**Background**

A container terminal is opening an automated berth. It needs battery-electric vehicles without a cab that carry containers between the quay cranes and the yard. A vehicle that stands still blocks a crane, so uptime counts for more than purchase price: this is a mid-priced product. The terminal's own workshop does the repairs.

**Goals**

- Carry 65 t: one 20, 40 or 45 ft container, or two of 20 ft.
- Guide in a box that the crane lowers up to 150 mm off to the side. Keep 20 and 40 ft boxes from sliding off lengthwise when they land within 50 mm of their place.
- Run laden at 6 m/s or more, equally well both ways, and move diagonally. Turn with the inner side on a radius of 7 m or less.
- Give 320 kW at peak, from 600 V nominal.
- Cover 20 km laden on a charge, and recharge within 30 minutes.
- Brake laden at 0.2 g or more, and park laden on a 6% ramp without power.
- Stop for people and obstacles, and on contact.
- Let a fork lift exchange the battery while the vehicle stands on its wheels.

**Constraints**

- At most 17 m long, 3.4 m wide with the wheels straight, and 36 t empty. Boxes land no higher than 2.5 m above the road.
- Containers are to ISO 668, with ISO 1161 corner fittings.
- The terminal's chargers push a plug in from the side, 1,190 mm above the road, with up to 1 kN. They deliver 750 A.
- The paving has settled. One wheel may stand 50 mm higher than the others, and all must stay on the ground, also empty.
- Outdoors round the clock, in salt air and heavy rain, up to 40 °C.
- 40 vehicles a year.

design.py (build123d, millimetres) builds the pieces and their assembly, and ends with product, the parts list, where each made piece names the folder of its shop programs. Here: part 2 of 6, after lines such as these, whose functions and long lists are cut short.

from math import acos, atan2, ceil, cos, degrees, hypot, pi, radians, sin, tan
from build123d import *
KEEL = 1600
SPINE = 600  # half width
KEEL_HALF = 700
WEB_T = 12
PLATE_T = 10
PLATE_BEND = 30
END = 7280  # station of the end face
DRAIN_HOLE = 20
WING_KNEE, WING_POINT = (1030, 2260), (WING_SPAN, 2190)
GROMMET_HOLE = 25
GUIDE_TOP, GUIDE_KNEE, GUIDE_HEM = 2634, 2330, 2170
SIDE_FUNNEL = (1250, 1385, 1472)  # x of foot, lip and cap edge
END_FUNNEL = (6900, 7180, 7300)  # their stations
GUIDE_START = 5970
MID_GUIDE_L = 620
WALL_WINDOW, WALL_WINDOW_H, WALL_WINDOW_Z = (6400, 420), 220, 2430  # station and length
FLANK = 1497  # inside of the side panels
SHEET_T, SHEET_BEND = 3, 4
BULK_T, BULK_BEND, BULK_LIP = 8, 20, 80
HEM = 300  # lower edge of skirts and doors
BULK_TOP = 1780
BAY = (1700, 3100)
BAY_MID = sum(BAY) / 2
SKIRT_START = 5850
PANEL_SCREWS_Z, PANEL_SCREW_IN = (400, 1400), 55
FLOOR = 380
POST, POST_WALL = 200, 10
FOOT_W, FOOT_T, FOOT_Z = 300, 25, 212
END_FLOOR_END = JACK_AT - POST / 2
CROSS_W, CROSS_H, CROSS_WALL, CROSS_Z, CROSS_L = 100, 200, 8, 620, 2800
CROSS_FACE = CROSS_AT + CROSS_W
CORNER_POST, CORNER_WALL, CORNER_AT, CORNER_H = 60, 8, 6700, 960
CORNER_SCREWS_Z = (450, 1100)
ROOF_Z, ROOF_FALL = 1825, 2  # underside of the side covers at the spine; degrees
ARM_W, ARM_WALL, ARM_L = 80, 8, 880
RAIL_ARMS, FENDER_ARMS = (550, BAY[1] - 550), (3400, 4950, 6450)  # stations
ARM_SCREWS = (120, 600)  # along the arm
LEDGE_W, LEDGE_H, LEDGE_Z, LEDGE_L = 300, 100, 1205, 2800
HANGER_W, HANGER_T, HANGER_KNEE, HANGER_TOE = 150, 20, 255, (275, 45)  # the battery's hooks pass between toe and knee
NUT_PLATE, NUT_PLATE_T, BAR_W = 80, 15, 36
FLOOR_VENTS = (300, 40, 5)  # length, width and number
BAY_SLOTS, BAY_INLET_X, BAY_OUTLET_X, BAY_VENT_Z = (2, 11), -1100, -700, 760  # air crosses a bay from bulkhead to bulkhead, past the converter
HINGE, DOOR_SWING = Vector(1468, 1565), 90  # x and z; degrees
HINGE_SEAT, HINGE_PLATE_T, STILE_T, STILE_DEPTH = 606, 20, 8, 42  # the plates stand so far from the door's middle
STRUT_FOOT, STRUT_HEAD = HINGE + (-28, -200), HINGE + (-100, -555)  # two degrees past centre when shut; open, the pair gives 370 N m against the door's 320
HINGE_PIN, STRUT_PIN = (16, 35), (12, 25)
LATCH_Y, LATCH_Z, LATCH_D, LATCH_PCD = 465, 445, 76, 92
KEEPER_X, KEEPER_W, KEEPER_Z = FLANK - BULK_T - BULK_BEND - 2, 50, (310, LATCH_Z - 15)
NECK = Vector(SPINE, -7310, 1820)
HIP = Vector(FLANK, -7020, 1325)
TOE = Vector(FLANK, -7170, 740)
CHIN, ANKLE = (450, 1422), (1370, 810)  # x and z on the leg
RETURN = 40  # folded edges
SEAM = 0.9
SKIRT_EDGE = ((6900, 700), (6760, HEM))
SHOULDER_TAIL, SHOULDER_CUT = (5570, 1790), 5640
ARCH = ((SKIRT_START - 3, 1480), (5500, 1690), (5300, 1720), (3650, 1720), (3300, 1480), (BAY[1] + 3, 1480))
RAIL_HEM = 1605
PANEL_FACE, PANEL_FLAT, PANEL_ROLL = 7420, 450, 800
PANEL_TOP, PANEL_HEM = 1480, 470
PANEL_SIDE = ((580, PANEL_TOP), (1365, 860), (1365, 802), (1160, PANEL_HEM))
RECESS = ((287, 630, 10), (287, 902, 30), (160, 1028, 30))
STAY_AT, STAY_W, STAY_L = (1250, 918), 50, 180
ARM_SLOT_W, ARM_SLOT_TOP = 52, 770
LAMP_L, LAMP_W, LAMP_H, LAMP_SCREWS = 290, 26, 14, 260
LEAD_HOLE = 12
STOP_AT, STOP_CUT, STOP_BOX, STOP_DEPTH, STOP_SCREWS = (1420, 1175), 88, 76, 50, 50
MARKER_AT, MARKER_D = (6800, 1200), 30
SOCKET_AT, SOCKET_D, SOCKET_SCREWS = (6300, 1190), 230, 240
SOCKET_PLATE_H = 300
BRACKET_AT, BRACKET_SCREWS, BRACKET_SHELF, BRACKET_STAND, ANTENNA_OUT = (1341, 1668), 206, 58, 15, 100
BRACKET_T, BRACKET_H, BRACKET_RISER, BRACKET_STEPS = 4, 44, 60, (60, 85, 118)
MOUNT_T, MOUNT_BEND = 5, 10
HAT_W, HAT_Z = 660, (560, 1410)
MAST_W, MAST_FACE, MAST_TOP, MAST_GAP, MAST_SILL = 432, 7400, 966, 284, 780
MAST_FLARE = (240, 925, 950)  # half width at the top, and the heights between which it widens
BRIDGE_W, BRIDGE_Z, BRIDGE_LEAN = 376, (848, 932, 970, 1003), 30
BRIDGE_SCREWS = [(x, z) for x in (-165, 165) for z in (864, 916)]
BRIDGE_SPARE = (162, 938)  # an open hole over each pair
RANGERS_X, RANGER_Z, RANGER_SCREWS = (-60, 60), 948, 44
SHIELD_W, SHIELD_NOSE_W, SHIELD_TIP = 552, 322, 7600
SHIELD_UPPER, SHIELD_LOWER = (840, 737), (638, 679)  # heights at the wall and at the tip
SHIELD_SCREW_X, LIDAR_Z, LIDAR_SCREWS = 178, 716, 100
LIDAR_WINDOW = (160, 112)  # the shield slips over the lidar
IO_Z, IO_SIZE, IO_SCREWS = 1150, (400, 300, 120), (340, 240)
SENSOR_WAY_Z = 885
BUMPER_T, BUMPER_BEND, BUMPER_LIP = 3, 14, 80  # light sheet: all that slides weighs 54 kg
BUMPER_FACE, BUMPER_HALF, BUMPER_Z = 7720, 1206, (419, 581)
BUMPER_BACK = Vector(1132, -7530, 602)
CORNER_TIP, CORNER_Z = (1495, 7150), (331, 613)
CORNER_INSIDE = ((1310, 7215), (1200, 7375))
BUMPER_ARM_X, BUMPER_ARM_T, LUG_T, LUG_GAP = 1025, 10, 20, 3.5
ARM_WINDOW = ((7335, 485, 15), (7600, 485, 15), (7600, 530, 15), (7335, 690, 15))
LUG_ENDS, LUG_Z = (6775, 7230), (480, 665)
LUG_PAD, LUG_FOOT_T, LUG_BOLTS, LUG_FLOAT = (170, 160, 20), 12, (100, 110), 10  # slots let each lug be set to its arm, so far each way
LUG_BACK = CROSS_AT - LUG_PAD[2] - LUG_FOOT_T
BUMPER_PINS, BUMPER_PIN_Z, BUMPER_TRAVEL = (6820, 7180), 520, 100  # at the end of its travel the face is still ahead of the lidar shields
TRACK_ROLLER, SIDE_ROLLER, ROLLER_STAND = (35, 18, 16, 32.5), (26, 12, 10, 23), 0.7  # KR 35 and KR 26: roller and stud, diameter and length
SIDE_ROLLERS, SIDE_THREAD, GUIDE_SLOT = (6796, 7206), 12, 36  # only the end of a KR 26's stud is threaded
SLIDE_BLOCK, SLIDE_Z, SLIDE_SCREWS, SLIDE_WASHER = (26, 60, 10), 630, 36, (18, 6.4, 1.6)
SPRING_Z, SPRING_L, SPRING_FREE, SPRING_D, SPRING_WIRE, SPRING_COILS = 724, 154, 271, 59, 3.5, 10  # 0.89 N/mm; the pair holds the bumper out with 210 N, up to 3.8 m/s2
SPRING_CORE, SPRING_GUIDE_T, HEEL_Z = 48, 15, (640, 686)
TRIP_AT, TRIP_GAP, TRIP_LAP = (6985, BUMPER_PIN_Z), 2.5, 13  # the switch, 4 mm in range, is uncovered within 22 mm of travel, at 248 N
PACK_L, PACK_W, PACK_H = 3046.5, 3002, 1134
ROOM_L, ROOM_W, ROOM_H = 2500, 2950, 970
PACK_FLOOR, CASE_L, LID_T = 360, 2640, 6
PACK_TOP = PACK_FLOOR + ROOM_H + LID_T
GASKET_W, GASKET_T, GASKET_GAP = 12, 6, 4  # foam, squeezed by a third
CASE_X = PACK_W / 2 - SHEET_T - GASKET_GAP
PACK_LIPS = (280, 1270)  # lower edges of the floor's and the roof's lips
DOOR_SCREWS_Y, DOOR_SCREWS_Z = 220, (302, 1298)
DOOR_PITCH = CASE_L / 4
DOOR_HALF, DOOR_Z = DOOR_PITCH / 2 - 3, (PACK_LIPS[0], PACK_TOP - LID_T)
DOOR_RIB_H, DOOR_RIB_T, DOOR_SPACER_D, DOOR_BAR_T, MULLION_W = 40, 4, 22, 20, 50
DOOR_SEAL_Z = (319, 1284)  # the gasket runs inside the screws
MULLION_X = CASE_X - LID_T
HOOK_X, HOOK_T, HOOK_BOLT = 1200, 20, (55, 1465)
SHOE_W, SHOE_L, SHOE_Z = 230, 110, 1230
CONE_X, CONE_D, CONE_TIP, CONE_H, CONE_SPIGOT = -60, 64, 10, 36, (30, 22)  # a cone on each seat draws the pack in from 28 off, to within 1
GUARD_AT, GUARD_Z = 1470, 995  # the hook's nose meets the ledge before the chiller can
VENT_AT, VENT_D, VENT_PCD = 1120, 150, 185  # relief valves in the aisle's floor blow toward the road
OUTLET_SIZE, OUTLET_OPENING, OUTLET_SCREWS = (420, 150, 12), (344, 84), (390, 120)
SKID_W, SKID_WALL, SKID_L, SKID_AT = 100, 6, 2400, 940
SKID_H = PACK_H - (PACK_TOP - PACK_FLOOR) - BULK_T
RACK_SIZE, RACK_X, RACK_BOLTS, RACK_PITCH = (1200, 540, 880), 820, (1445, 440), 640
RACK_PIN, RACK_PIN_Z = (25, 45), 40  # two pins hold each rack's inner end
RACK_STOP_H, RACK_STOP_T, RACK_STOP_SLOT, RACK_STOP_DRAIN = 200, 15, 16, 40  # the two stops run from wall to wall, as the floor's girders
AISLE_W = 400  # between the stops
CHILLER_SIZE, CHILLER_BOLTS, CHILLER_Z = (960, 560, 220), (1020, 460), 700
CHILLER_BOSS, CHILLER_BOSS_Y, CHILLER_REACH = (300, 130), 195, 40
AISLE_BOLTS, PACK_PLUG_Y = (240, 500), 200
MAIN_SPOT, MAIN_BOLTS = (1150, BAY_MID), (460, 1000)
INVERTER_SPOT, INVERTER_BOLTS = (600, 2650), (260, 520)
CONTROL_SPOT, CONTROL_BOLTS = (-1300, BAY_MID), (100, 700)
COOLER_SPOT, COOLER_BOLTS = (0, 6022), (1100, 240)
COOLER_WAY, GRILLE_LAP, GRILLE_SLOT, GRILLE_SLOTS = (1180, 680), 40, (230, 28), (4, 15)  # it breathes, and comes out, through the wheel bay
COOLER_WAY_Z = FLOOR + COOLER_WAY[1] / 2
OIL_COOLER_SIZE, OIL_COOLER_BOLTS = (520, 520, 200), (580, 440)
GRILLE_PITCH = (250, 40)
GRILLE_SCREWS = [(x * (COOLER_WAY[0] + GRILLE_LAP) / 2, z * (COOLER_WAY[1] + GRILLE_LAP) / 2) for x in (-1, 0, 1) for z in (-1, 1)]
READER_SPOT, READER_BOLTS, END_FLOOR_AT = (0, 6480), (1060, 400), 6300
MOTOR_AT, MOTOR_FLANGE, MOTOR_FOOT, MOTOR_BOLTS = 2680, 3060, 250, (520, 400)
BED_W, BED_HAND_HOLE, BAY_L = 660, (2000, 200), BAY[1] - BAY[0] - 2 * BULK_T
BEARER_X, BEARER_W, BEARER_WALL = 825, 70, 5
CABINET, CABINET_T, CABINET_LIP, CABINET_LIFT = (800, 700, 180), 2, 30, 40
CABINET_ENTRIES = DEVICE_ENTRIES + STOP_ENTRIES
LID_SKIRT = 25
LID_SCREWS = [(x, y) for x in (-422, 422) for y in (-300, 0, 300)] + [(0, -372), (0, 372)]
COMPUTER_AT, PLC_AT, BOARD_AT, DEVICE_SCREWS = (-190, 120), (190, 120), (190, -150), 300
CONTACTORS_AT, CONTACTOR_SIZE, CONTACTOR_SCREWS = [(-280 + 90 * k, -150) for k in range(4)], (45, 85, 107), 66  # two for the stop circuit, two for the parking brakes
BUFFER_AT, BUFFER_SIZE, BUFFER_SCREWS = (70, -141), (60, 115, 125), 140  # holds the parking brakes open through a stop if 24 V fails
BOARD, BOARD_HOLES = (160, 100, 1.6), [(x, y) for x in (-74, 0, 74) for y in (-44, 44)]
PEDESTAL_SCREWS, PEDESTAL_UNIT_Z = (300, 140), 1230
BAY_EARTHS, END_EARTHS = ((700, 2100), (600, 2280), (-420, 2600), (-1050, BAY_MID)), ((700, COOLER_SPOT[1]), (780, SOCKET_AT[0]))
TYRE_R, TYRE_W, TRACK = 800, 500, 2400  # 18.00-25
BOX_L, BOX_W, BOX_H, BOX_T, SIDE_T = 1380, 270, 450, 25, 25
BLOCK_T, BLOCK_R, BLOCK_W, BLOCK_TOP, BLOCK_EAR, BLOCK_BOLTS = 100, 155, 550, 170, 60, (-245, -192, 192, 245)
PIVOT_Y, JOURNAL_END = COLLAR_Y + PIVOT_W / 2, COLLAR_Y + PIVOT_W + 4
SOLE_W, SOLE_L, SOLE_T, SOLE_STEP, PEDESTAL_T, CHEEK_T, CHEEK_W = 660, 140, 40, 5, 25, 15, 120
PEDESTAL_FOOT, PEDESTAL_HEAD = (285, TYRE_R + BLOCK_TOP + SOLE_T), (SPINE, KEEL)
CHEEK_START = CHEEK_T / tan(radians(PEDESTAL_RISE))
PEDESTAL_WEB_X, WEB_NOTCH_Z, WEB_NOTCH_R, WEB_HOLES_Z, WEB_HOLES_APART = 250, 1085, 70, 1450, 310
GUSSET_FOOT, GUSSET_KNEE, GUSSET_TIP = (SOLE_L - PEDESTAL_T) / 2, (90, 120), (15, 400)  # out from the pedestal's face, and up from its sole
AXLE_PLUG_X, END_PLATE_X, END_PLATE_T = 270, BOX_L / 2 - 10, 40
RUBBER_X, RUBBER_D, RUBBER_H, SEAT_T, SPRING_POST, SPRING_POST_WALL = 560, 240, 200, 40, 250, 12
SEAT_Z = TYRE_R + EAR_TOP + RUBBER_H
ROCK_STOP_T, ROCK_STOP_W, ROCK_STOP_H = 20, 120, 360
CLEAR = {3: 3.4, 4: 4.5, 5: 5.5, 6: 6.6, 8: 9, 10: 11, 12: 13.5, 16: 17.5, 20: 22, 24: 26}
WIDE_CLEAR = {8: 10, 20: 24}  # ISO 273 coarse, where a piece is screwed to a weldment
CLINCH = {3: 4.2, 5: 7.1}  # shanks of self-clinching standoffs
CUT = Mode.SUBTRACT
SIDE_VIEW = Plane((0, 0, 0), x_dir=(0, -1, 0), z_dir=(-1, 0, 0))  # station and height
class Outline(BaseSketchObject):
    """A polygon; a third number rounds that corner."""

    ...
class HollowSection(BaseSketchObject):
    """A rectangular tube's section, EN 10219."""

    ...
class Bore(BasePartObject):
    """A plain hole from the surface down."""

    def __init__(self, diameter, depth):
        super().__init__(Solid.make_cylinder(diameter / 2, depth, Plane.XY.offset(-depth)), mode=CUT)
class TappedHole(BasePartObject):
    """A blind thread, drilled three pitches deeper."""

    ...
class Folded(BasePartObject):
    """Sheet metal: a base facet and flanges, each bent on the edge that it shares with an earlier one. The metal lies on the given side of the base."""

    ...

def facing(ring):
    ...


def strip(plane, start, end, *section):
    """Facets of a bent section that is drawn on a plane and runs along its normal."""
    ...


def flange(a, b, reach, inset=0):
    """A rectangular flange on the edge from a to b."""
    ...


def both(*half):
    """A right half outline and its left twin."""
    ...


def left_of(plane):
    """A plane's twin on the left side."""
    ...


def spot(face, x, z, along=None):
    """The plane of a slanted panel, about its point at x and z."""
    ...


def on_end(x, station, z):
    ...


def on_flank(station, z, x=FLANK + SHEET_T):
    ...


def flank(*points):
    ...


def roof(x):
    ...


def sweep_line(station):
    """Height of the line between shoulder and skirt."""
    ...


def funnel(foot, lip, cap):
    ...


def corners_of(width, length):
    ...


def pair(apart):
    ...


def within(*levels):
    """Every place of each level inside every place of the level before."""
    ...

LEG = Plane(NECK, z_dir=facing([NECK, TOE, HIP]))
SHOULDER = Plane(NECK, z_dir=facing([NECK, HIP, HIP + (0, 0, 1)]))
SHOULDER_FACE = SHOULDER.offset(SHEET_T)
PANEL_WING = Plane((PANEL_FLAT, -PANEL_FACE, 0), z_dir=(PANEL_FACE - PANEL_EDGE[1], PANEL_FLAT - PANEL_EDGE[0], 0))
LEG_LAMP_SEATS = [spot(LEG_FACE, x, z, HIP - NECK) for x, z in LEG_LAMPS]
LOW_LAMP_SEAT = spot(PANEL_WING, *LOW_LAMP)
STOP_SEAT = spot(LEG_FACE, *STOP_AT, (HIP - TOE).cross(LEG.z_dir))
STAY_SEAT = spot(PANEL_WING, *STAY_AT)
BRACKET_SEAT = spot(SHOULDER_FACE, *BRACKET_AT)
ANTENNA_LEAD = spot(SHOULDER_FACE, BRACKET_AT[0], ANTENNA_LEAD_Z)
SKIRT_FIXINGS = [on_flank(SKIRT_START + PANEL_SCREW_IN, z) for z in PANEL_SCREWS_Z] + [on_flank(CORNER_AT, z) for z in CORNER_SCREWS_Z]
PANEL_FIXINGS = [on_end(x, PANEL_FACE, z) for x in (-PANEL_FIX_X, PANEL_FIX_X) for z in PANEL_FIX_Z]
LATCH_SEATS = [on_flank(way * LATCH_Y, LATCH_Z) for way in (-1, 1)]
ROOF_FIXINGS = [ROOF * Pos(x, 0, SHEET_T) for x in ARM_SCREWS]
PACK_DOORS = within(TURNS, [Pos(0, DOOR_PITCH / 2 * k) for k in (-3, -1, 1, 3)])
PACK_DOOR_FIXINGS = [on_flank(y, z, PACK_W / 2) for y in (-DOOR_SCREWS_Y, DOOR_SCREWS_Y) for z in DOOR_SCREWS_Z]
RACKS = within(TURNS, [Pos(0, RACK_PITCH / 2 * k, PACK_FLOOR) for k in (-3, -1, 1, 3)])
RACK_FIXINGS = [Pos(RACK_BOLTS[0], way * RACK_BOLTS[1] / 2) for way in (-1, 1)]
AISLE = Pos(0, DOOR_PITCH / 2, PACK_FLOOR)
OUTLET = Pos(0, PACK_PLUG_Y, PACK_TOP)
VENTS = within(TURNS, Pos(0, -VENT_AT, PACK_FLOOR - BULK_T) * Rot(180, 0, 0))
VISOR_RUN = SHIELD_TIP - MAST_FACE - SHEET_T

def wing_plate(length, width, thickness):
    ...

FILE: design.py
def guide_wall(start, end, station, length):
    with BuildPart() as wall:
        with BuildSketch(SIDE_VIEW):
            Outline((start, GUIDE_HEM), (end, GUIDE_HEM), (end, GUIDE_TOP - PLATE_T), (start, GUIDE_TOP - PLATE_T))
            with Locations((station, WALL_WINDOW_Z)):
                RectangleRounded(length, WALL_WINDOW_H, 40, mode=CUT)
        extrude(amount=PLATE_T / 2, both=True)
    return wall.part


def make_end_guide_wall():
    return guide_wall(GUIDE_START, END - PLATE_T, *WALL_WINDOW)


def make_middle_guide_wall():
    return guide_wall(-MID_GUIDE_L / 2, MID_GUIDE_L / 2, 0, MID_GUIDE_L / 2)


def make_middle_funnel():
    with BuildPart() as plate:
        Folded(PLATE_T, PLATE_BEND, (1, 0, 0), *strip(Plane.XZ, -MID_GUIDE_L / 2, MID_GUIDE_L / 2, *funnel(*SIDE_FUNNEL)))
    return plate.part


def corner_funnel(side, free_end):
    """One of the two plates that meet in the valley of an end guide."""
    valley = [(x, -station, z) for (x, z), (station, _) in zip(funnel(*SIDE_FUNNEL), funnel(*END_FUNNEL))]
    with BuildPart() as plate:
        Folded(PLATE_T, PLATE_BEND, side, *[[a, b, free_end(*b), free_end(*a)] for a, b in zip(valley, valley[1:])])
    return plate.part


def other_hand(piece):
    with BuildPart() as twin:
        add(piece.mirror(Plane.YZ))
    return twin.part


def make_side_funnel_right():
    return corner_funnel((1, 0, 0), lambda x, y, z: (x, -GUIDE_START, z))


def make_side_funnel_left():
    return other_hand(make_side_funnel_right())


def make_end_funnel_right():
    return corner_funnel((0, -1, 0), lambda x, y, z: (WING_KNEE[0] - 6, y, z))


def make_end_funnel_left():
    return other_hand(make_end_funnel_right())


# Lower frame


def bulkhead():
    notch = KEEL_HALF + 2
    wall = [(x, 0, z) for x, z in both((FLANK, HEM), (FLANK, BULK_TOP), (notch, BULK_TOP), (notch, KEEL))]
    lips = [flange((x, 0, HEM), (x, 0, BULK_TOP), (0, -BULK_LIP, 0)) for x in (-FLANK, FLANK)]
    with BuildPart() as plate:
        Folded(BULK_T, BULK_BEND, (0, -1, 0), wall, *lips)
    return plate.part


def vented_bulkhead(x):
    with BuildPart() as plate:
        add(bulkhead())
        with BuildSketch(on_end(x, 0, BAY_VENT_Z)):
            with GridLocations(*GRILLE_PITCH, *BAY_SLOTS):
                SlotOverall(*GRILLE_SLOT)
        extrude(amount=BULK_T, mode=CUT)
    return plate.part


def make_bulkhead():
    return vented_bulkhead(BAY_INLET_X)


def make_motor_bulkhead():
    with BuildPart() as plate:
        add(vented_bulkhead(-BAY_OUTLET_X))
        with Locations(on_end(0, BULK_T, TYRE_R)):
            Bore(260, BULK_T)
        with Locations(on_end(-BAY_OUTLET_X, BULK_T, BAY_VENT_Z)), GridLocations(*OIL_COOLER_BOLTS, 2, 2):
            Bore(CLEAR[12], BULK_T)
    return plate.part


def make_cooler_bulkhead():
    fixings = [on_flank(PANEL_SCREW_IN, z, FLANK) for z in PANEL_SCREWS_Z]
    with BuildPart() as plate:
        add(bulkhead())
        with Locations(*fixings, *map(left_of, fixings)):
            Bore(8, BULK_T)
        with BuildSketch(on_end(0, 0, COOLER_WAY_Z)):
            RectangleRounded(*COOLER_WAY, 15)
            with Locations(*GRILLE_SCREWS):
                Circle(8 / 2)
        extrude(amount=BULK_T, mode=CUT)
    return plate.part


def make_cooler_grille():
    with BuildPart() as grille:
        with BuildSketch():
            RectangleRounded(*(size + 2 * GRILLE_LAP for size in COOLER_WAY), 15)
            with GridLocations(*GRILLE_PITCH, *GRILLE_SLOTS):
                SlotOverall(*GRILLE_SLOT, mode=CUT)
            with Locations(*GRILLE_SCREWS):
                Circle(WIDE_CLEAR[8] / 2, mode=CUT)
        extrude(amount=SHEET_T)
    return grille.part


def make_bay_floor():
    edge, half = FLANK - BULK_T - BULK_BEND - 2, BAY_L / 2
    with BuildPart() as floor:
        Folded(BULK_T, BULK_BEND, (-1, 0, 0), *strip(Plane.XZ, -half, half, *both((edge, HEM - FLOOR), (edge, 0))))
        for (x, station), bolts in ((MAIN_SPOT, MAIN_BOLTS), (INVERTER_SPOT, INVERTER_BOLTS), (CONTROL_SPOT, CONTROL_BOLTS)):
            with Locations((x, BAY_MID - station)), GridLocations(*bolts, 2, 2):
                Bore(CLEAR[12], BULK_T)
        with Locations(*[(x, BAY_MID - station) for x, station in BAY_EARTHS]):
            Bore(CLEAR[12], BULK_T)
        Bore(DRAIN_HOLE, BULK_T)
    return floor.part


def make_end_floor():
    edge, middle = FLANK - BULK_T - BULK_BEND - 2, END_FLOOR_AT
    back, front = middle - SKIRT_START - BULK_T, middle - END_FLOOR_END
    deck = [(x, y, 0) for x, y in both((edge, back), (edge, back - BULK_LIP), (FLANK, back - 2 * BULK_LIP), (FLANK, front))]
    length, width, count = FLOOR_VENTS
    with BuildPart() as floor:
        Folded(BULK_T, BULK_BEND, (0, 0, -1), deck, flange((-FLANK, front, 0), (FLANK, front, 0), (0, 0, HEM - FLOOR)))
        for (x, station), bolts in ((COOLER_SPOT, COOLER_BOLTS), (READER_SPOT, READER_BOLTS)):
            with Locations((x, middle - station)), GridLocations(*bolts, 2, 2):
                Bore(CLEAR[12], BULK_T)
        with Locations(*[(x, middle - station) for x, station in END_EARTHS]):
            Bore(CLEAR[12], BULK_T)
        with BuildSketch():
            with GridLocations(2000, 3 * width, 2, count):
                SlotOverall(length, width)
        extrude(amount=-BULK_T, mode=CUT)
    return floor.part


def make_nut_plate():
    with BuildPart() as plate:
        with BuildSketch():
            RectangleRounded(NUT_PLATE, NUT_PLATE, 10)
            Circle(12 / 2, mode=CUT)
        extrude(amount=-NUT_PLATE_T)
    return plate.part


def make_motor_bed():
    """A beam from bulkhead to bulkhead, which the floor closes to a box."""
    with BuildPart() as bed:
        Folded(WEB_T, 3 * WEB_T, (-1, 0, 0), *strip(Plane.XZ, -BAY_L / 2, BAY_L / 2, *both((BED_W / 2, FLOOR + MOTOR_FOOT - TYRE_R), (BED_W / 2, 0))))
        with Locations((0, BAY_MID - MOTOR_AT)), GridLocations(*MOTOR_BOLTS, 2, 2):
            Bore(CLEAR[16], WEB_T)
        with Locations((0, BAY_MID - BED_HAND_HOLE[0])):
            Bore(BED_HAND_HOLE[1], WEB_T)
    return bed.part


def make_floor_bearer():
    with BuildPart() as bearer:
        with BuildSketch(Plane.XZ):
            HollowSection(BEARER_W, BEARER_W, BEARER_WALL)
        extrude(amount=BAY_L / 2, both=True)
    return bearer.part


def upright(width, depth, wall, height):
    with BuildPart() as tube:
        with BuildSketch():
            HollowSection(width, depth, wall)
        extrude(amount=height)
    return tube.part


def make_jack_post():
    with BuildPart() as post:
        add(upright(POST, POST, POST_WALL, KEEL - FOOT_Z - FOOT_T))
        with Locations(Rot(0, 0, 180) * on_end(0, POST / 2, 40).location):
            Bore(10, POST_WALL)  # drain
    return post.part


def make_jack_foot():
    with BuildPart() as foot:
        with BuildSketch():
            RectangleRounded(FOOT_W, FOOT_W, 30)
        extrude(amount=FOOT_T)
    return foot.part


def make_cross_beam():
    with BuildPart() as beam:
        with BuildSketch(Plane.YZ):
            HollowSection(CROSS_W, CROSS_H, CROSS_WALL)
        extrude(amount=CROSS_L / 2, both=True)
    return beam.part


def make_corner_post():
    with BuildPart() as post:
        add(upright(CORNER_POST, CORNER_POST, CORNER_WALL, CORNER_H))
        with Locations(*[on_flank(0, z - FLOOR, CORNER_POST / 2) for z in CORNER_SCREWS_Z]):
            Bore(8, CORNER_WALL)
    return post.part


def make_socket_plate():
    """Behind the skirt, from bulkhead to corner post: it takes the charging plug's thrust."""
    post, low, high = CORNER_AT - CORNER_POST / 2, SOCKET_AT[1] - SOCKET_PLATE_H / 2, SOCKET_AT[1] + SOCKET_PLATE_H / 2
    with BuildPart() as plate:
        Folded(BULK_T, BULK_BEND, (-1, 0, 0), *strip(Plane.XY, low, high, (FLANK, -SKIRT_START - BULK_LIP), (FLANK, -post), (FLANK - BULK_LIP, -post)))
        with Locations(on_flank(*SOCKET_AT, FLANK)):
            Bore(SOCKET_D + 2, BULK_T)
            with GridLocations(SOCKET_SCREWS, SOCKET_SCREWS, 2, 2):
                Bore(6, BULK_T)
    return plate.part


def make_cover_arm():
    with BuildPart() as arm:
        with BuildSketch(Plane.YZ.offset(-ARM_W)):
            with Locations((0, -ARM_W / 2)):
                HollowSection(ARM_W, ARM_W, ARM_WALL)
        extrude(amount=ARM_L + ARM_W)
        split(bisect_by=Plane.YZ.rotated((0, -ROOF_FALL, 0)))
        with Locations(*[(x, 0) for x in ARM_SCREWS]):
            Bore(8, ARM_WALL)
    return arm.part


def make_battery_ledge():
    with BuildPart() as ledge:
        with BuildSketch(Plane.YZ):
            HollowSection(LEDGE_W, LEDGE_H, POST_WALL)
        extrude(amount=LEDGE_L / 2, both=True)
    return ledge.part


def battery_pad(bolt, cone, thickness):
    with BuildPart() as pad:
        with BuildSketch():
            RectangleRounded(SHOE_W, SHOE_L, 15)
            for x, hole in ((HOOK_BOLT[0], bolt), (CONE_X, cone)):
                with Locations((x, 0)):
                    Circle(hole / 2, mode=CUT)
        extrude(amount=thickness)
    return pad.part


def make_battery_seat():
    return battery_pad(20, CONE_SPIGOT[0], SHOE_Z - LEDGE_Z)


def make_battery_cone():
    spigot, length = (CONE_SPIGOT[0] + 0.06) / 2, CONE_SPIGOT[1]
    return turned((0, -length), (spigot - 0.5, -length), (spigot, 2 - length), (spigot, 0), (CONE_D / 2, 0), (CONE_D / 2, 5), (CONE_TIP / 2, CONE_H), (0, CONE_H))


def make_ledge_hanger():
    reach, rise = HANGER_TOE
    with BuildPart() as hanger:
        with BuildSketch(SIDE_VIEW):
            Outline((0, 0), (0, KEEL - LEDGE_Z), (-3 * HANGER_W, KEEL - LEDGE_Z), (-HANGER_W, HANGER_KNEE, 60), (-HANGER_W, rise, 25), (-reach, rise, 20), (-reach, 0))
        extrude(amount=HANGER_T / 2, both=True)
    return hanger.part


def make_pedestal_plate():
    with BuildPart() as plate:
        with BuildSketch(Plane.XZ):
            Outline(*both(PEDESTAL_FOOT, PEDESTAL_HEAD))
            with Locations((0, KEEL - 130)):
                SlotOverall(300, 120, mode=CUT)
            with Locations((0, PEDESTAL_UNIT_Z)), GridLocations(*PEDESTAL_SCREWS, 2, 2):
                Circle(12 / 2, mode=CUT)
        extrude(amount=PEDESTAL_T / 2, both=True)
    return plate.part


def make_pedestal_web():
    """Joins an axle's two pedestals, and carries its pull and its braking into the spine."""
    inner, outer = PIVOT_Y - SOLE_L / 2, PIVOT_Y - PEDESTAL_T / 2
    with BuildPart() as web:
        with BuildSketch(Plane.YZ):
            Outline(*both((inner, WEB_NOTCH_Z, WEB_NOTCH_R), (inner, PEDESTAL_FOOT[1]), (outer, PEDESTAL_FOOT[1]), (outer, KEEL)))
            with Locations((0, WEB_HOLES_Z)), Locations(*pair(WEB_HOLES_APART)):
                Circle(100 / 2, mode=CUT)
        extrude(amount=PEDESTAL_T / 2, both=True)
    return web.part


def make_pedestal_gusset():
    """Outside the pedestal, in line with a web: the two hold the sole level against the pivot block's thrust."""
    with BuildPart() as gusset:
        with BuildSketch(SIDE_VIEW):
            Outline((0, 0), (GUSSET_FOOT, 0), (*GUSSET_KNEE, 100), GUSSET_TIP, (0, GUSSET_TIP[1]))
        extrude(amount=PEDESTAL_T / 2, both=True)
    return gusset.part


def make_pedestal_cheek():
    return wing_plate((Vector(PEDESTAL_HEAD) - Vector(PEDESTAL_FOOT)).length - CHEEK_START, CHEEK_W, CHEEK_T)


def sole_blank():
    with BuildPart() as sole:
        with BuildSketch(Plane.XY.offset(-SOLE_STEP)):
            RectangleRounded(SOLE_W, SOLE_L, 15)
        extrude(amount=SOLE_T + SOLE_STEP)
    return sole.part


def make_pedestal_sole():
    """All four are milled in one setting of the welded frame; the step places the pivot block and takes its thrust."""
    with BuildPart() as sole:
        add(sole_blank())
        with Locations((0, -BLOCK_T / 2)):
            Box(SOLE_W, SOLE_L, SOLE_STEP, align=(Align.CENTER, Align.MIN, Align.MAX), mode=CUT)
        with Locations(*[(x, 0, SOLE_T) for x in BLOCK_BOLTS]):
            Bore(24, SOLE_T)
    return sole.part


def make_spring_post():
    with BuildPart() as post:
        add(upright(SPRING_POST, SPRING_POST, SPRING_POST_WALL, KEEL - SEAT_Z - SEAT_T))
        with Locations(on_end(0, SPRING_POST / 2, 40)):
            Bore(10, SPRING_POST_WALL)  # drain
    return post.part


def make_spring_seat():
    with BuildPart() as seat:
        with BuildSketch():
            RectangleRounded(SPRING_POST, SPRING_POST + 30, 15)
            Circle(16 / 2, mode=CUT)
        extrude(amount=SEAT_T)
    return seat.part

def make_rock_stop():
    with BuildPart() as stop:
        with BuildSketch(Plane.YZ):
            RectangleRounded(ROCK_STOP_W, ROCK_STOP_H, 10, align=(Align.CENTER, Align.MIN))
        extrude(amount=ROCK_STOP_T)
    return stop.part


# Covers


def make_nose():
    chin = spot(LEG, *CHIN).origin
    brow = chin + (NECK - chin) * (END + chin.Y) / (chin.Y - NECK.Y)
    face = both(brow, NECK, chin)
    with BuildPart() as nose:
        Folded(SHEET_T, SHEET_BEND, (0, -1, 0), face, flange(face[2], face[3], (0, RETURN, 0), 5))
    return nose.part


def cheek():
    chin, ankle = spot(LEG, *CHIN).origin, spot(LEG, *ANKLE).origin
    skirt = [HIP, TOE, *flank(*SKIRT_EDGE, (SKIRT_START, HEM), (SKIRT_START, sweep_line(SKIRT_START)))]
    with BuildPart() as panel:
        Folded(SHEET_T, SHEET_BEND, LEG.z_dir, [NECK, chin, ankle, TOE, HIP], skirt, flange(chin, ankle, LEG.z_dir * -RETURN, 25))
        with Locations(*LEG_LAMP_SEATS):
            Bore(LEAD_HOLE, SHEET_T)
            with Locations(*pair(LAMP_SCREWS)):
                Bore(3, SHEET_T)
        with BuildSketch(STOP_SEAT):
            RectangleRounded(STOP_CUT, STOP_CUT, 4)
        extrude(amount=-SHEET_T, mode=CUT)
        with Locations(*SKIRT_FIXINGS):
            Bore(WIDE_CLEAR[8], SHEET_T)
        with Locations(on_flank(*MARKER_AT)):
            Bore(MARKER_D + 0.5, SHEET_T)
    return panel.part


def make_cheek_right():
    with BuildPart() as panel:
        add(cheek())
        with Locations(on_flank(*SOCKET_AT)):
            Bore(SOCKET_D + 2, SHEET_T)
            with GridLocations(SOCKET_SCREWS, SOCKET_SCREWS, 2, 2):
                Bore(CLEAR[6], SHEET_T)
    return panel.part


def make_cheek_left():
    return other_hand(cheek())


def make_shoulder_right():
    lift, top = Vector(0, 0, SEAM), roof(FLANK) - 0.5
    tip = NECK + (HIP - NECK).normalized() * 6
    front = [tip + lift, HIP + lift, (FLANK, HIP.Y, top), (tip.X, tip.Y, roof(tip.X) - 0.5)]
    side = [HIP, *flank((SHOULDER_CUT, sweep_line(SHOULDER_CUT)), (SHOULDER_CUT, top), (-HIP.Y, top))]
    with BuildPart() as panel:
        Folded(SHEET_T, SHEET_BEND, SHOULDER.z_dir, front, side)
        with Locations(BRACKET_SEAT), Locations(*pair(BRACKET_SCREWS)):
            Bore(CLEAR[6], SHEET_T)
        with Locations(ANTENNA_LEAD):
            Bore(GROMMET_HOLE, SHEET_T)
    return panel.part


def make_shoulder_left():
    return other_hand(make_shoulder_right())


def make_lower_panel():
    fold = [(PANEL_FLAT, PANEL_HEM), (PANEL_FLAT, PANEL_TOP)]
    wing = [spot(PANEL_WING, x, z).origin for x, z in (*fold, *PANEL_SIDE)]
    slot = spot(PANEL_WING, BUMPER_ARM_X, PANEL_HEM)
    with BuildPart() as panel:
        Folded(SHEET_T, PANEL_ROLL, (0, 1, 0), [(x, -PANEL_FACE, z) for x, z in both(*fold)], wing, both(*wing)[len(wing) :])
        with BuildSketch(on_end(0, PANEL_FACE, 0)):
            Outline(*both(*RECESS))
        with BuildSketch(slot, left_of(slot)):
            SlotOverall(2 * (ARM_SLOT_TOP - PANEL_HEM), ARM_SLOT_W, rotation=90)
        extrude(amount=-SHEET_T, mode=CUT)
        with Locations(LOW_LAMP_SEAT, left_of(LOW_LAMP_SEAT)):
            Bore(LEAD_HOLE, SHEET_T)
            with Locations(*pair(LAMP_SCREWS)):
                Bore(3, SHEET_T)
        with Locations(*PANEL_FIXINGS, STAY_SEAT, left_of(STAY_SEAT)):
            Bore(WIDE_CLEAR[8], SHEET_T)
    return panel.part


def make_panel_stay():
    sole = CROSS_Z + CROSS_H - STAY_AT[1]
    with BuildPart() as stay:
        Folded(MOUNT_T, MOUNT_BEND, (0, 0, -1), *strip(Plane.YZ, -STAY_W / 2, STAY_W / 2, (20, 0), (sole, 0), (sole, -STAY_L)))
        Bore(CLEAR[8], MOUNT_T)
    return stay.part


def make_stop_bracket():
    half, foot = STOP_CUT / 2 + 10, STOP_CUT / 2 + 40
    with BuildPart() as bracket:
        Folded(SHEET_T, SHEET_BEND, (0, 0, -1), *strip(Plane.YZ, -STOP_BOX / 2, STOP_BOX / 2, *both((foot, STOP_DEPTH), (half, STOP_DEPTH), (half, 0))))
        Bore(LEAD_HOLE, SHEET_T)
        with Locations(*pair(STOP_SCREWS)):
            Bore(CLEAR[4], SHEET_T)
    return bracket.part


def make_antenna_bracket():
    half, riser = BRACKET_H / 2, BRACKET_RISER / 2
    crown, heel, toe = BRACKET_STEPS
    middle = [(x, y, BRACKET_STAND) for x, y in both((crown, -half), (crown, half), (riser, half), (riser, BRACKET_SHELF))]
    legs = [facet for way in (-1, 1) for facet in strip(Plane.XZ, -half, half, (way * crown, BRACKET_STAND), (way * heel, 0), (way * toe, 0))]
    with BuildPart() as bracket:
        Folded(BRACKET_T, 2 * BRACKET_T, (0, 0, 1), middle, *legs, flange(middle[3], middle[4], (0, 0, ANTENNA_OUT + 10)))
        fillet([edge for edge in bracket.edges().filter_by(Axis.Z) if abs(edge.center().X) > toe - 1], 10)
        with Locations((0, 0, BRACKET_T)), Locations(*pair(BRACKET_SCREWS)):
            Bore(CLEAR[6], BRACKET_T)
        with Locations(Pos(0, BRACKET_SHELF, ANTENNA_OUT) * Rot(-90, 0, 0)):
            Bore(CLEAR[16], BRACKET_T)
    return bracket.part


def make_fender_right():
    start, eave, inner = BAY[1] + 3, roof(FLANK), SPINE + 3
    top = [(inner, -start, roof(inner)), (FLANK, -start, eave), spot(SHOULDER_FACE, FLANK, eave).origin, spot(SHOULDER_FACE, inner, roof(inner)).origin]
    valance = flank((start, eave), (SHOULDER_TAIL[0] - 20, eave), (ARCH[0][0], sweep_line(ARCH[0][0]) - 3), *ARCH)
    with BuildPart() as fender:
        Folded(SHEET_T, SHEET_BEND, (0, 0, 1), top, valance)
        with Locations(*[(0, -station) for station in FENDER_ARMS]), Locations(*ROOF_FIXINGS):
            Bore(WIDE_CLEAR[8], SHEET_T)
    return fender.part


def make_fender_left():
    return other_hand(make_fender_right())


def make_side_cover():
    with BuildPart() as cover:
        Folded(SHEET_T, SHEET_BEND, (0, 0, 1), *strip(Plane.XZ, 1 - BAY[1] / 2, BAY[1] / 2 - 1, (SPINE + 3, roof(SPINE + 3)), (FLANK, roof(FLANK)), (FLANK, RAIL_HEM)))
        with Locations(*[(0, BAY[1] / 2 - station) for station in RAIL_ARMS]), Locations(*ROOF_FIXINGS):
            Bore(WIDE_CLEAR[8], SHEET_T)
    return cover.part


def make_bay_door():
    """Its top corners are cut away to pass between the bulkheads' lips; wide open, their edges stop on the lips."""
    half, notch = BAY[1] - BAY_MID, HINGE_SEAT - 6
    knee, top = HINGE.Y - (FLANK - HINGE.X), RAIL_HEM - 8
    leaf = flank(*both((half, HEM), (half, knee), (notch, knee), (notch, top)))
    with BuildPart() as door:
        Folded(SHEET_T, SHEET_BEND, (1, 0, 0), leaf, flange(leaf[-1], leaf[0], (-25, 0, 0), BULK_LIP + 10), flange(leaf[3], leaf[4], (-25, 0, 0)))
        with Locations(*LATCH_SEATS):
            Bore(LATCH_D + 1, SHEET_T)
            with PolarLocations(LATCH_PCD / 2, 3, 90):
                Bore(4, SHEET_T)
    return door.part


def make_door_stile():
    """Stiffens the bay door, and has the eyes for its hinge and its gas spring."""
    edge, foot, top, (x, z, _) = FLANK - STILE_DEPTH, FLOOR + 20, HINGE.Y + 22, STRUT_HEAD
    with BuildPart() as stile:
        with BuildSketch(Plane.XZ):
            Outline((FLANK, foot), (FLANK, top), (HINGE.X - 24, top, 20), (edge, STRUT_FOOT.Y + 40), (edge, z + 190, 60), (x - 30, z, 20), (edge, z - 130, 60), (FLANK - 20, foot))
            with Locations(HINGE):
                Circle(HINGE_PIN[0] / 2 + 0.25, mode=CUT)
            with Locations(STRUT_HEAD):
                Circle(10 / 2, mode=CUT)
        extrude(amount=STILE_T / 2, both=True)
    return stile.part


def make_hinge_plate():
    """Laps behind a bulkhead's lip; a jig holds the two of a door in line while they are welded."""
    lip, back, low, high = FLANK - BULK_T, STRUT_FOOT.X - 20, STRUT_FOOT.Y - 30, HINGE.Y + 25
    with BuildPart() as plate:
        with BuildSketch(Plane.XZ):
            Outline((lip, low), (lip, high), (back, high, 20), (back, low, 20))
            for at, thread in ((HINGE, 12), (STRUT_FOOT, 10)):
                with Locations(at):
                    Circle(thread / 2, mode=CUT)
        extrude(amount=HINGE_PLATE_T / 2, both=True)
    return plate.part


def make_latch_keeper():
    with BuildPart() as keeper:
        with BuildSketch(Plane.YZ):
            Outline(*both((KEEPER_W / 2, KEEPER_Z[0], 5), (KEEPER_W / 2, KEEPER_Z[1], 10)))
        extrude(amount=PLATE_T)
    return keeper.part


# Sensor cluster


def make_sensor_frame():
    face, (low, high) = PANEL_FACE - SHEET_T, HAT_Z
    section = [(face, low - 70), (face, low), (CROSS_FACE + MOUNT_T, low), (CROSS_FACE + MOUNT_T, high), (face, high), (face, high + 70)]
    with BuildPart() as frame:
        Folded(MOUNT_T, MOUNT_BEND, (0, 1, 0), *strip(SIDE_VIEW, -HAT_W / 2, HAT_W / 2, *section))
        with Locations(*PANEL_FIXINGS):
            Bore(CLEAR[8], SHEET_T + MOUNT_T)
        with BuildSketch(on_end(0, CROSS_FACE, 0)):
            with Locations((0, SENSOR_WAY_Z)):
                SlotOverall(240, 80)
            with Locations((0, IO_Z)), GridLocations(*IO_SCREWS, 2, 2):
                Circle(CLEAR[8] / 2)
        extrude(amount=MOUNT_T, mode=CUT)
    return frame.part


def make_sensor_mast():
    depth, (flare, waist, brim) = MAST_FACE - CROSS_FACE - MOUNT_T, MAST_FLARE
    flat = MAST_W / 2 - MOUNT_T - MOUNT_BEND - 2
    face = [(x, 0, z) for x, z in both((MAST_W / 2, HAT_Z[0]), (MAST_W / 2, waist - 6), (flat, waist - 6), (flat, waist), (MAST_W / 2, waist), (flare, brim), (flare, MAST_TOP))]
    with BuildPart() as mast:
        Folded(MOUNT_T, MOUNT_BEND, (0, 1, 0), face, *[flange(a, b, (0, depth, 0)) for a, b in (face[:2], face[-2:])])
        chamfer(mast.edges().filter_by(Axis.X).group_by(Axis.Y)[-1].group_by(Axis.Z)[0], 2 * MOUNT_BEND)
        with BuildSketch(Plane.XZ):
            with Locations((0, MAST_TOP)):
                RectangleRounded(MAST_GAP, 2 * (MAST_TOP - MAST_SILL), 20)
            with Locations(*BRIDGE_SCREWS, *both((SHIELD_SCREW_X, LIDAR_Z), BRIDGE_SPARE)):
                Circle(CLEAR[8] / 2)
            with Locations((0, LIDAR_Z)):
                Circle(GROMMET_HOLE / 2)
                with Locations(*pair(LIDAR_SCREWS)):
                    Circle(CLEAR[6] / 2)
        extrude(amount=-MOUNT_T, mode=CUT)
    return mast.part


def make_sensor_bridge():
    foot, bar, fold, top = BRIDGE_Z
    half = BRIDGE_W / 2
    visor = Plane((0, BRIDGE_LEAN * 0.7, fold + (top - fold) * 0.7), x_dir=(1, 0, 0), z_dir=(0, fold - top, BRIDGE_LEAN))
    with BuildPart() as bridge:
        Folded(MOUNT_T, MOUNT_BEND, (0, -1, 0), *strip(Plane.YZ, -half, half, (0, foot), (0, fold), (BRIDGE_LEAN, top)))
        fillet([edge for edge in bridge.edges() if abs(edge.length - MOUNT_T) < 0.01 and edge.center().Z > top - MOUNT_T], 10)
        with BuildSketch(Plane.XZ):
            with Locations((0, foot)):
                RectangleRounded(MAST_GAP, 2 * (bar - foot), 20)
            with Locations(*BRIDGE_SCREWS, *both(BRIDGE_SPARE)):
                Circle(CLEAR[8] / 2)
            with Locations(*[(x, RANGER_Z) for x in RANGERS_X]), Locations(*pair(RANGER_SCREWS)):
                Circle(CLEAR[6] / 2)
        with BuildSketch(visor):
            with Locations(*pair(MAST_GAP + 20)):
                SlotOverall(28, 7)
        extrude(amount=MOUNT_T, mode=CUT)
    return bridge.part


def shield_plan(length):
    """A lidar shield seen square on: straight in front, swept round to the sides."""
    with BuildSketch() as plan:
        with BuildLine():
            Polyline((0, 0), (SHIELD_W / 2, 0), (SHIELD_W / 2, -30))
            TangentArc((SHIELD_W / 2, -30), (SHIELD_NOSE_W / 2, -length), tangent=(0, -1))
            Line((SHIELD_NOSE_W / 2, -length), (0, -length))
            mirror(about=Plane.YZ)
        make_face()
    return plan.sketch


def make_upper_shield():
    with BuildPart() as shield:
        extrude(shield_plan(hypot(VISOR_RUN, SHIELD_UPPER[0] - SHIELD_UPPER[1])), amount=SHEET_T, dir=(0, 0, 1))
    return shield.part


def make_lower_shield():
    run, rise = SHIELD_TIP - MAST_FACE, SHIELD_LOWER[1] - SHIELD_LOWER[0]
    length = hypot(run, rise)
    tray = Plane((0, 0, SHIELD_LOWER[0]), x_dir=(1, 0, 0), z_dir=(0, rise, run))
    with BuildPart() as shield:
        Folded(SHEET_T, SHEET_BEND, (0, -1, 0), *strip(SIDE_VIEW, -SHIELD_W / 2, SHIELD_W / 2, (0, SHIELD_UPPER[0] + 6), (0, SHIELD_LOWER[0]), (run, SHIELD_LOWER[1])))
        with BuildSketch(tray):
            Outline(*both((SHIELD_W, -30), (SHIELD_W, -length)))
            add(shield_plan(length), mode=CUT)
        extrude(amount=SHEET_T, mode=CUT)
        with BuildSketch(on_end(0, 0, LIDAR_Z)):
            RectangleRounded(*LIDAR_WINDOW, 5)
            with Locations(*pair(2 * SHIELD_SCREW_X)):
                Circle(CLEAR[8] / 2)
        extrude(amount=SHEET_T, mode=CUT)
    return shield.part


def make_shield_fin():
    """Two of them brace the shields' tips, and leave the slit through which the lidar scans."""
    with BuildPart() as fin:
        with BuildSketch():
            add(shield_plan(VISOR_RUN))
            RectangleRounded(LIDAR_WINDOW[0], 2 * LIDAR_WINDOW[1], 60, mode=CUT)
        extrude(amount=SHEET_T, dir=(0, 0, 1))
    return fin.part


# Bumper


def make_bumper_beam():
    low, high = BUMPER_Z
    face = both((BUMPER_HALF, -BUMPER_FACE, low), (BUMPER_HALF, -BUMPER_FACE, high))
    with BuildPart() as beam:
        Folded(BUMPER_T, BUMPER_BEND, (0, -1, 0), face, both(face[1], BUMPER_BACK), both(face[0], (BUMPER_BACK.X, BUMPER_LIP - BUMPER_FACE, low)))
    return beam.part


def make_bumper_corner_right():
    heel, knee = (Vector(BUMPER_HALF + 0.1, -BUMPER_FACE, z) for z in BUMPER_Z)
    toe, tip = (Vector(CORNER_TIP[0], -CORNER_TIP[1], z) for z in CORNER_Z)
    inner = BUMPER_BACK + (0.1, 0, 0)
    n, outward = facing([knee, tip, inner]), facing([heel, toe, tip])
    leaf = [knee, tip, *[(x, -s, knee.Z - (n.X * (x - knee.X) - n.Y * (s + knee.Y)) / n.Z) for x, s in CORNER_INSIDE], inner]
    with BuildPart() as corner:
        Folded(BUMPER_T, BUMPER_BEND, (1, -1, 0), [heel, toe, tip, knee], leaf, flange(heel, toe, outward * -BUMPER_LIP, 50))
    return corner.part


def make_bumper_corner_left():
    return other_hand(make_bumper_corner_right())


def make_bumper_arm():
    """Runs on two rollers in its slots; its heel lands on the cross beam at the end of the travel."""
    tail, horn, heel, low, high = LUG_ENDS[0], CROSS_FACE + SPRING_L, CROSS_FACE + BUMPER_TRAVEL, BUMPER_Z[0] + 30, BUMPER_Z[1] - 16
    tongue, run = SPRING_CORE / 2, BUMPER_TRAVEL + 3
    with BuildPart() as arm:
        with BuildSketch(SIDE_VIEW):
            Outline(
                (tail, low, 10), (BUMPER_FACE, low), (BUMPER_FACE, high), (-BUMPER_BACK.Y - 60, high + 25, 30), (horn + 70, ARM_SLOT_TOP - 8, 20), (horn, ARM_SLOT_TOP - 8, 6),
                (horn, SPRING_Z + tongue), (horn - 30, SPRING_Z + tongue, 10), (horn - 30, SPRING_Z - tongue, 10), (horn, SPRING_Z - tongue),
                (horn, HEEL_Z[1]), (heel, HEEL_Z[1], 5), (heel, HEEL_Z[0], 5), (horn, high + 25, 10), (tail, high + 25, 20),
            )
            with Locations(*[(station + run / 2, BUMPER_PIN_Z) for station in BUMPER_PINS]):
                SlotOverall(run + TRACK_ROLLER[0], GUIDE_SLOT, mode=CUT)
            with Locations((TRIP_AT[0] + TRIP_LAP, TRIP_AT[1])):  # uncovers the bumper switch
                RectangleRounded(run + 10, GUIDE_SLOT, 4, align=(Align.MIN, Align.CENTER), mode=CUT)
            Outline(*ARM_WINDOW, mode=CUT)
        extrude(amount=BUMPER_ARM_T / 2, both=True)
    return arm.part


def lug_blank():
    (back, front), (low, high), top = LUG_ENDS, LUG_Z, CROSS_Z + CROSS_H - 30
    with BuildPart() as lug:
        with BuildSketch(SIDE_VIEW):
            Outline(
                (back, low, 10), (front, low, 10), (front, high), (front - 40, high, 10), (front - 40, CROSS_Z - 4, 15),
                (LUG_BACK, CROSS_Z - 4, 15), (LUG_BACK, top), (LUG_BACK - 30, top), (back, CROSS_Z, 20),
            )
        extrude(amount=LUG_T / 2, both=True)
    return lug.part


def make_bumper_lug():
    with BuildPart() as lug:
        add(lug_blank())
        with Locations(*[on_flank(station, BUMPER_PIN_Z, LUG_T / 2) for station in BUMPER_PINS]):
            Bore(TRACK_ROLLER[2], LUG_T)
        with Locations(on_flank(*TRIP_AT, LUG_T / 2)):
            Bore(18, LUG_T)
        with Locations(*[Pos(0, -station, LUG_Z[0]) * Rot(180, 0, 0) for station in SIDE_ROLLERS]):
            TappedHole(SIDE_ROLLER[2], SIDE_ROLLER[3] + 2)  # its mouth is reamed 10 H7, for the plain shank of a KR 26
        with Locations(on_end(0, LUG_ENDS[1], SLIDE_Z)), GridLocations(0, SLIDE_SCREWS, 1, 2):
            TappedHole(6, 12)
    return lug.part


def make_lug_foot():
    with BuildPart() as foot:
        with BuildSketch():
            RectangleRounded(*LUG_PAD[:2], 10)
            with GridLocations(*LUG_BOLTS, 2, 2):
                SlotOverall(CLEAR[12] + 2 * LUG_FLOAT, CLEAR[12], mode=CUT)
        extrude(amount=LUG_FOOT_T)
    return foot.part


def make_lug_pad():
    with BuildPart() as pad:
        with BuildSketch():
            RectangleRounded(LUG_PAD[0] + 2 * LUG_FLOAT, LUG_PAD[1], 10)
            with GridLocations(*LUG_BOLTS, 2, 2):
                Circle(12 / 2, mode=CUT)
        extrude(amount=-LUG_PAD[2])
    return pad.part


def make_slide_block():
    """Steadies the arm's horn sideways."""
    with BuildPart() as block:
        with BuildSketch():
            RectangleRounded(*SLIDE_BLOCK[:2], 3)
            with GridLocations(0, SLIDE_SCREWS, 1, 2):
                Circle(CLEAR[6] / 2, mode=CUT)
        extrude(amount=SLIDE_BLOCK[2])
    return block.part


def make_spring_guide():
    with BuildPart() as guide:
        with BuildSketch():
            Circle(SPRING_CORE / 2)
        extrude(amount=SPRING_GUIDE_T)
    return guide.part


# Battery cage and control cabinet


def make_battery_floor():
    with BuildPart() as floor:
        Folded(BULK_T, BULK_BEND, (-1, 0, 0), *strip(Plane.XZ, -CASE_L / 2, CASE_L / 2, *both((CASE_X, PACK_LIPS[0]), (CASE_X, PACK_FLOOR))))
        with Locations(*within(RACKS, RACK_FIXINGS), *within(AISLE, corners_of(*AISLE_BOLTS))):
            Bore(CLEAR[12], BULK_T)
        with Locations(*within(PACK_DOORS, PACK_DOOR_FIXINGS[::2])):
            Bore(CLEAR[8], SHEET_T + GASKET_GAP + BULK_T)
        with Locations(*RACKS[:4]):  # each bay drains its condensate
            Bore(DRAIN_HOLE / 2, BULK_T)
        with Locations(*VENTS):
            Bore(VENT_D, BULK_T)
            with PolarLocations(VENT_PCD / 2, 4, 45):
                Bore(6, BULK_T)
    return floor.part


def make_battery_roof():
    top = both((CASE_X, -CASE_L / 2, PACK_TOP), (CASE_X, CASE_L / 2, PACK_TOP))
    lips = [flange(a, b, (0, 0, PACK_LIPS[1] - PACK_TOP), (CASE_L - ROOM_L) / 2 + 2) for a, b in (top[:2], top[2:])]
    with BuildPart() as lid:
        Folded(LID_T, BUMPER_BEND, (0, 0, -1), top, *lips)
        with Locations(*within(PACK_DOORS, PACK_DOOR_FIXINGS[1::2])):
            Bore(CLEAR[8], SHEET_T + GASKET_GAP + LID_T)
        with BuildSketch(OUTLET):
            RectangleRounded(*OUTLET_OPENING, 12)
            with GridLocations(*OUTLET_SCREWS, 2, 2):
                Circle(6 / 2)
        extrude(amount=-LID_T, mode=CUT)
    return lid.part


def tapped_bar(size, thickness, pitch, count, apart):
    """A flat with evenly spaced pairs of threads."""
    with BuildPart() as bar:
        with BuildSketch():
            Rectangle(BAR_W, (count - 1) * pitch + apart + 50)
            with GridLocations(0, pitch, 1, count), GridLocations(0, apart, 1, 2):
                Circle(size / 2, mode=CUT)
        extrude(amount=-thickness)
    return bar.part


def make_rack_bar():
    return tapped_bar(12, NUT_PLATE_T, RACK_PITCH, 4, RACK_BOLTS[1])


def make_aisle_bar():
    return tapped_bar(12, NUT_PLATE_T, 0, 1, AISLE_BOLTS[1])


def make_chiller_bar():
    return tapped_bar(12, NUT_PLATE_T, 0, 1, CHILLER_BOLTS[1])


def make_door_bar():
    """Its threads are blind, so that no water follows a screw into the case."""
    with BuildPart() as bar:
        with BuildSketch():
            Rectangle(BAR_W, 3 * DOOR_PITCH + 2 * DOOR_SCREWS_Y + 50)
        extrude(amount=-DOOR_BAR_T)
        with GridLocations(0, DOOR_PITCH, 1, 4), GridLocations(0, 2 * DOOR_SCREWS_Y, 1, 2):
            TappedHole(8, 12)
    return bar.part


def make_rack_stop():
    """Takes the pins of four racks, and carries floor and partitions to the end walls. Each bay drains through its foot into the aisle."""
    with BuildPart() as stop:
        with BuildSketch(Plane.YZ):
            Rectangle(ROOM_L, RACK_STOP_H, align=(Align.CENTER, Align.MIN))
            with GridLocations(RACK_PITCH, 0, 4, 1):
                Circle(RACK_STOP_DRAIN / 2, mode=CUT)
                with Locations((0, RACK_PIN_Z)), Locations(*pair(RACK_BOLTS[1])):
                    Circle(RACK_PIN[0] / 2 + 0.25, mode=CUT)
        extrude(amount=RACK_STOP_T)
    return stop.part


def make_battery_wall():
    with BuildPart() as wall:
        Folded(BULK_T, BULK_BEND, (-1, 0, 0), *strip(Plane.XY, 0, ROOM_H, *both((CASE_X, (ROOM_L - CASE_L) / 2), (CASE_X, 0))))
        with BuildSketch(on_end(0, 0, CHILLER_Z - PACK_FLOOR)):
            with Locations((0, CHILLER_BOSS_Y)):
                RectangleRounded(*CHILLER_BOSS, 15)
            with GridLocations(*CHILLER_BOLTS, 2, 2):
                Circle(CLEAR[12] / 2)
        extrude(amount=BULK_T, mode=CUT)
    return wall.part


def make_battery_partition():
    lintel = PACK_LIPS[1] - PACK_FLOOR - ROOM_H / 2
    with BuildPart() as wall:
        with BuildSketch(Plane.XZ):
            Outline(*both((MULLION_X, -ROOM_H / 2), (MULLION_X, lintel), (ROOM_W / 2 - 10, lintel), (ROOM_W / 2 - 10, ROOM_H / 2)))
            with Locations((0, RACK_STOP_H / 2)):
                RectangleRounded(AISLE_W, ROOM_H - RACK_STOP_H - 160, 60, mode=CUT)
            with Locations((0, -ROOM_H / 2)), Locations(*pair(AISLE_W + RACK_STOP_SLOT)):  # it drops over the rack stops, and its tongue holds them apart
                Rectangle(RACK_STOP_SLOT, RACK_STOP_H, align=(Align.CENTER, Align.MIN), mode=CUT)
            with Locations(*pair(2 * RACK_X)):
                RectangleRounded(RACK_SIZE[0] - 200, ROOM_H - 300, 100, mode=CUT)
        extrude(amount=MOUNT_T / 2, both=True)
    return wall.part


def make_battery_mullion():
    """On a partition's edge, flush with the lips; two doors seal on it."""
    with BuildPart() as mullion:
        with BuildSketch(Plane.YZ.offset(MULLION_X)):
            Outline(*both((MULLION_W / 2, PACK_FLOOR - PLATE_T), (MULLION_W / 2, PACK_LIPS[1])))
        extrude(amount=LID_T)
    return mullion.part


def make_battery_door():
    with BuildPart() as door:
        with BuildSketch(on_flank(0, 0, CASE_X + GASKET_GAP)):
            Outline(*both(*[(DOOR_HALF, z, 8) for z in DOOR_Z]))
        extrude(amount=SHEET_T)
        with Locations(*PACK_DOOR_FIXINGS):
            Bore(WIDE_CLEAR[8], SHEET_T)
    return door.part


def make_door_rib():
    """Keeps the door flat on its gasket, from screw to screw."""
    door, (sill, lintel) = CASE_X + GASKET_GAP, (PACK_FLOOR - 10, PACK_LIPS[1] - 3)
    with BuildPart() as rib:
        with BuildSketch(Plane.XZ):
            Outline((door, sill), (door, lintel), (CASE_X, lintel), (door - DOOR_RIB_H, lintel - 30), (door - DOOR_RIB_H, sill + 45), (CASE_X, sill))
        extrude(amount=DOOR_RIB_T / 2, both=True)
    return rib.part


def make_door_spacer():
    """Welded behind each screw hole: it lands on the lip and limits the gasket's squeeze."""
    with BuildPart() as spacer:
        with BuildSketch():
            Circle(DOOR_SPACER_D / 2)
            Circle(WIDE_CLEAR[8] / 2, mode=CUT)
        extrude(amount=-GASKET_GAP)
    return spacer.part


def make_door_gasket():
    width, height = 2 * DOOR_HALF - 4, DOOR_SEAL_Z[1] - DOOR_SEAL_Z[0]
    with BuildPart() as gasket:
        with BuildSketch(on_flank(0, DOOR_SEAL_Z[0] + height / 2, CASE_X + GASKET_GAP)):
            RectangleRounded(width, height, GASKET_W + 3)
            RectangleRounded(width - 2 * GASKET_W, height - 2 * GASKET_W, 3, mode=CUT)
        extrude(amount=-GASKET_T)
    return gasket.part


def make_battery_hook():
    wall, throat, seat = ROOM_L / 2 + BULK_T, BAY[0] - LEDGE_W - 26, SHOE_Z + HOOK_T
    guard = [(throat - 30, GUARD_Z - 170, 60), (GUARD_AT, GUARD_Z - 60, 20), (GUARD_AT, GUARD_Z, 10), (throat, GUARD_Z, 15)]
    with BuildPart() as hook:
        with BuildSketch(SIDE_VIEW):
            Outline((wall, PACK_FLOOR), (CASE_L / 2 - 10, PACK_FLOOR), *guard, (throat, seat, 15), (PACK_L / 2, seat), (PACK_L / 2, PACK_TOP - LID_T, 30), (wall, PACK_TOP - LID_T))
        extrude(amount=HOOK_T / 2, both=True)
    return hook.part


def make_battery_shoe():
    return battery_pad(WIDE_CLEAR[20], CONE_D + 2, HOOK_T)

def make_battery_skid():
    with BuildPart() as skid:
        with BuildSketch(Plane.YZ):
            HollowSection(SKID_W, SKID_H, SKID_WALL)
        extrude(amount=SKID_L / 2, both=True)
    return skid.part


def pan(width, height, depth):
    back = both((width / 2, -height / 2, 0), (width / 2, height / 2, 0))
    return [back] + [flange(back[k - 1], back[k], (0, 0, depth), 2 * CABINET_T + 0.5) for k in range(4)]


def make_control_cabinet():
    """Its corners and mitres are welded watertight and dressed; the beads are left out"""
    width, height, depth = CABINET
    back, *sides = pan(*CABINET)
    walls, lips, relief = [], [], Vector(0, 0, 3 * CABINET_T)
    for a, b, c, d in sides:
        out, along = (a + b).normalized() * CABINET_LIP, (b - a).normalized()
        wider, mitre = along * (CABINET_T + 0.2), along * (CABINET_LIP + 3.5)
        walls.append([a, b, b + relief, b + relief + wider, c + wider, d - wider, a + relief - wider, a + relief])
        lips.append([c + wider, d - wider, d + out - mitre, c + out + mitre])
    with BuildPart() as case:
        Folded(CABINET_T, CABINET_T, (0, 0, 1), back, *walls, *lips)
        with Locations((0, 0, depth + CABINET_T)), Locations(*LID_SCREWS):
            Bore(CLINCH[5], CABINET_T)
        with Locations((*COMPUTER_AT, CABINET_T), (*PLC_AT, CABINET_T)), Locations(*pair(DEVICE_SCREWS)):
            Bore(5, CABINET_T)
        with Locations(*[(*at, CABINET_T) for at in CONTACTORS_AT]), Locations(*pair(CONTACTOR_SCREWS)):
            Bore(5, CABINET_T)
        with Locations((*BUFFER_AT, CABINET_T)), GridLocations(0, BUFFER_SCREWS, 1, 2):
            Bore(5, CABINET_T)
        with Locations((*BOARD_AT, CABINET_T)), Locations(*BOARD_HOLES):
            Bore(CLINCH[3], CABINET_T)
        with Locations(Pos(0, CABINET_T - height / 2, depth / 2) * Rot(-90, 0, 0)), GridLocations(*CONTROL_BOLTS[::-1], 2, 2):
            Bore(CLEAR[12], CABINET_T)
        with Locations(*[Pos(x, height / 2, z) * Rot(-90, 0, 0) for x, z in CABINET_ENTRIES]):
            Bore(20.2, CABINET_T)  # M20 glands
    return case.part


def make_cabinet_lid():
    width, height, _ = CABINET
    with BuildPart() as lid:
        Folded(CABINET_T, CABINET_T, (0, 0, 1), *pan(width + 2 * CABINET_LIP + 4, height + 2 * CABINET_LIP + 4, -LID_SKIRT))
        with Locations((0, 0, CABINET_T)), Locations(*LID_SCREWS):
            Bore(CLEAR[5], CABINET_T)
    return lid.part


def make_lid_gasket():
    """Closed-cell EPDM foam, inside the screws; the standoffs let the lid squeeze it by a third."""
    width, height = (size + 2 * CABINET_T for size in CABINET[:2])
    with BuildPart() as gasket:
        with BuildSketch():
            RectangleRounded(width + 2 * GASKET_W, height + 2 * GASKET_W, GASKET_W + 3)
            RectangleRounded(width, height, 3, mode=CUT)
        extrude(amount=-GASKET_T)
    return gasket.part


def make_stop_board():
    with BuildPart() as board:
        with BuildSketch():
            Rectangle(*BOARD[:2])
            with Locations(*BOARD_HOLES):
                Circle(3.2 / 2, mode=CUT)
        extrude(amount=BOARD[2])
    return board.part


# Axle housing and its pivot


def make_axle_chord():
    with BuildPart() as chord:
        with BuildSketch():
            Rectangle(BOX_L, BOX_W)
            with Locations((AXLE_PLUG_X, 0)):
                Circle(20 / 2, mode=CUT)  # breather above, drain plug below
        extrude(amount=BOX_T)
    return chord.part
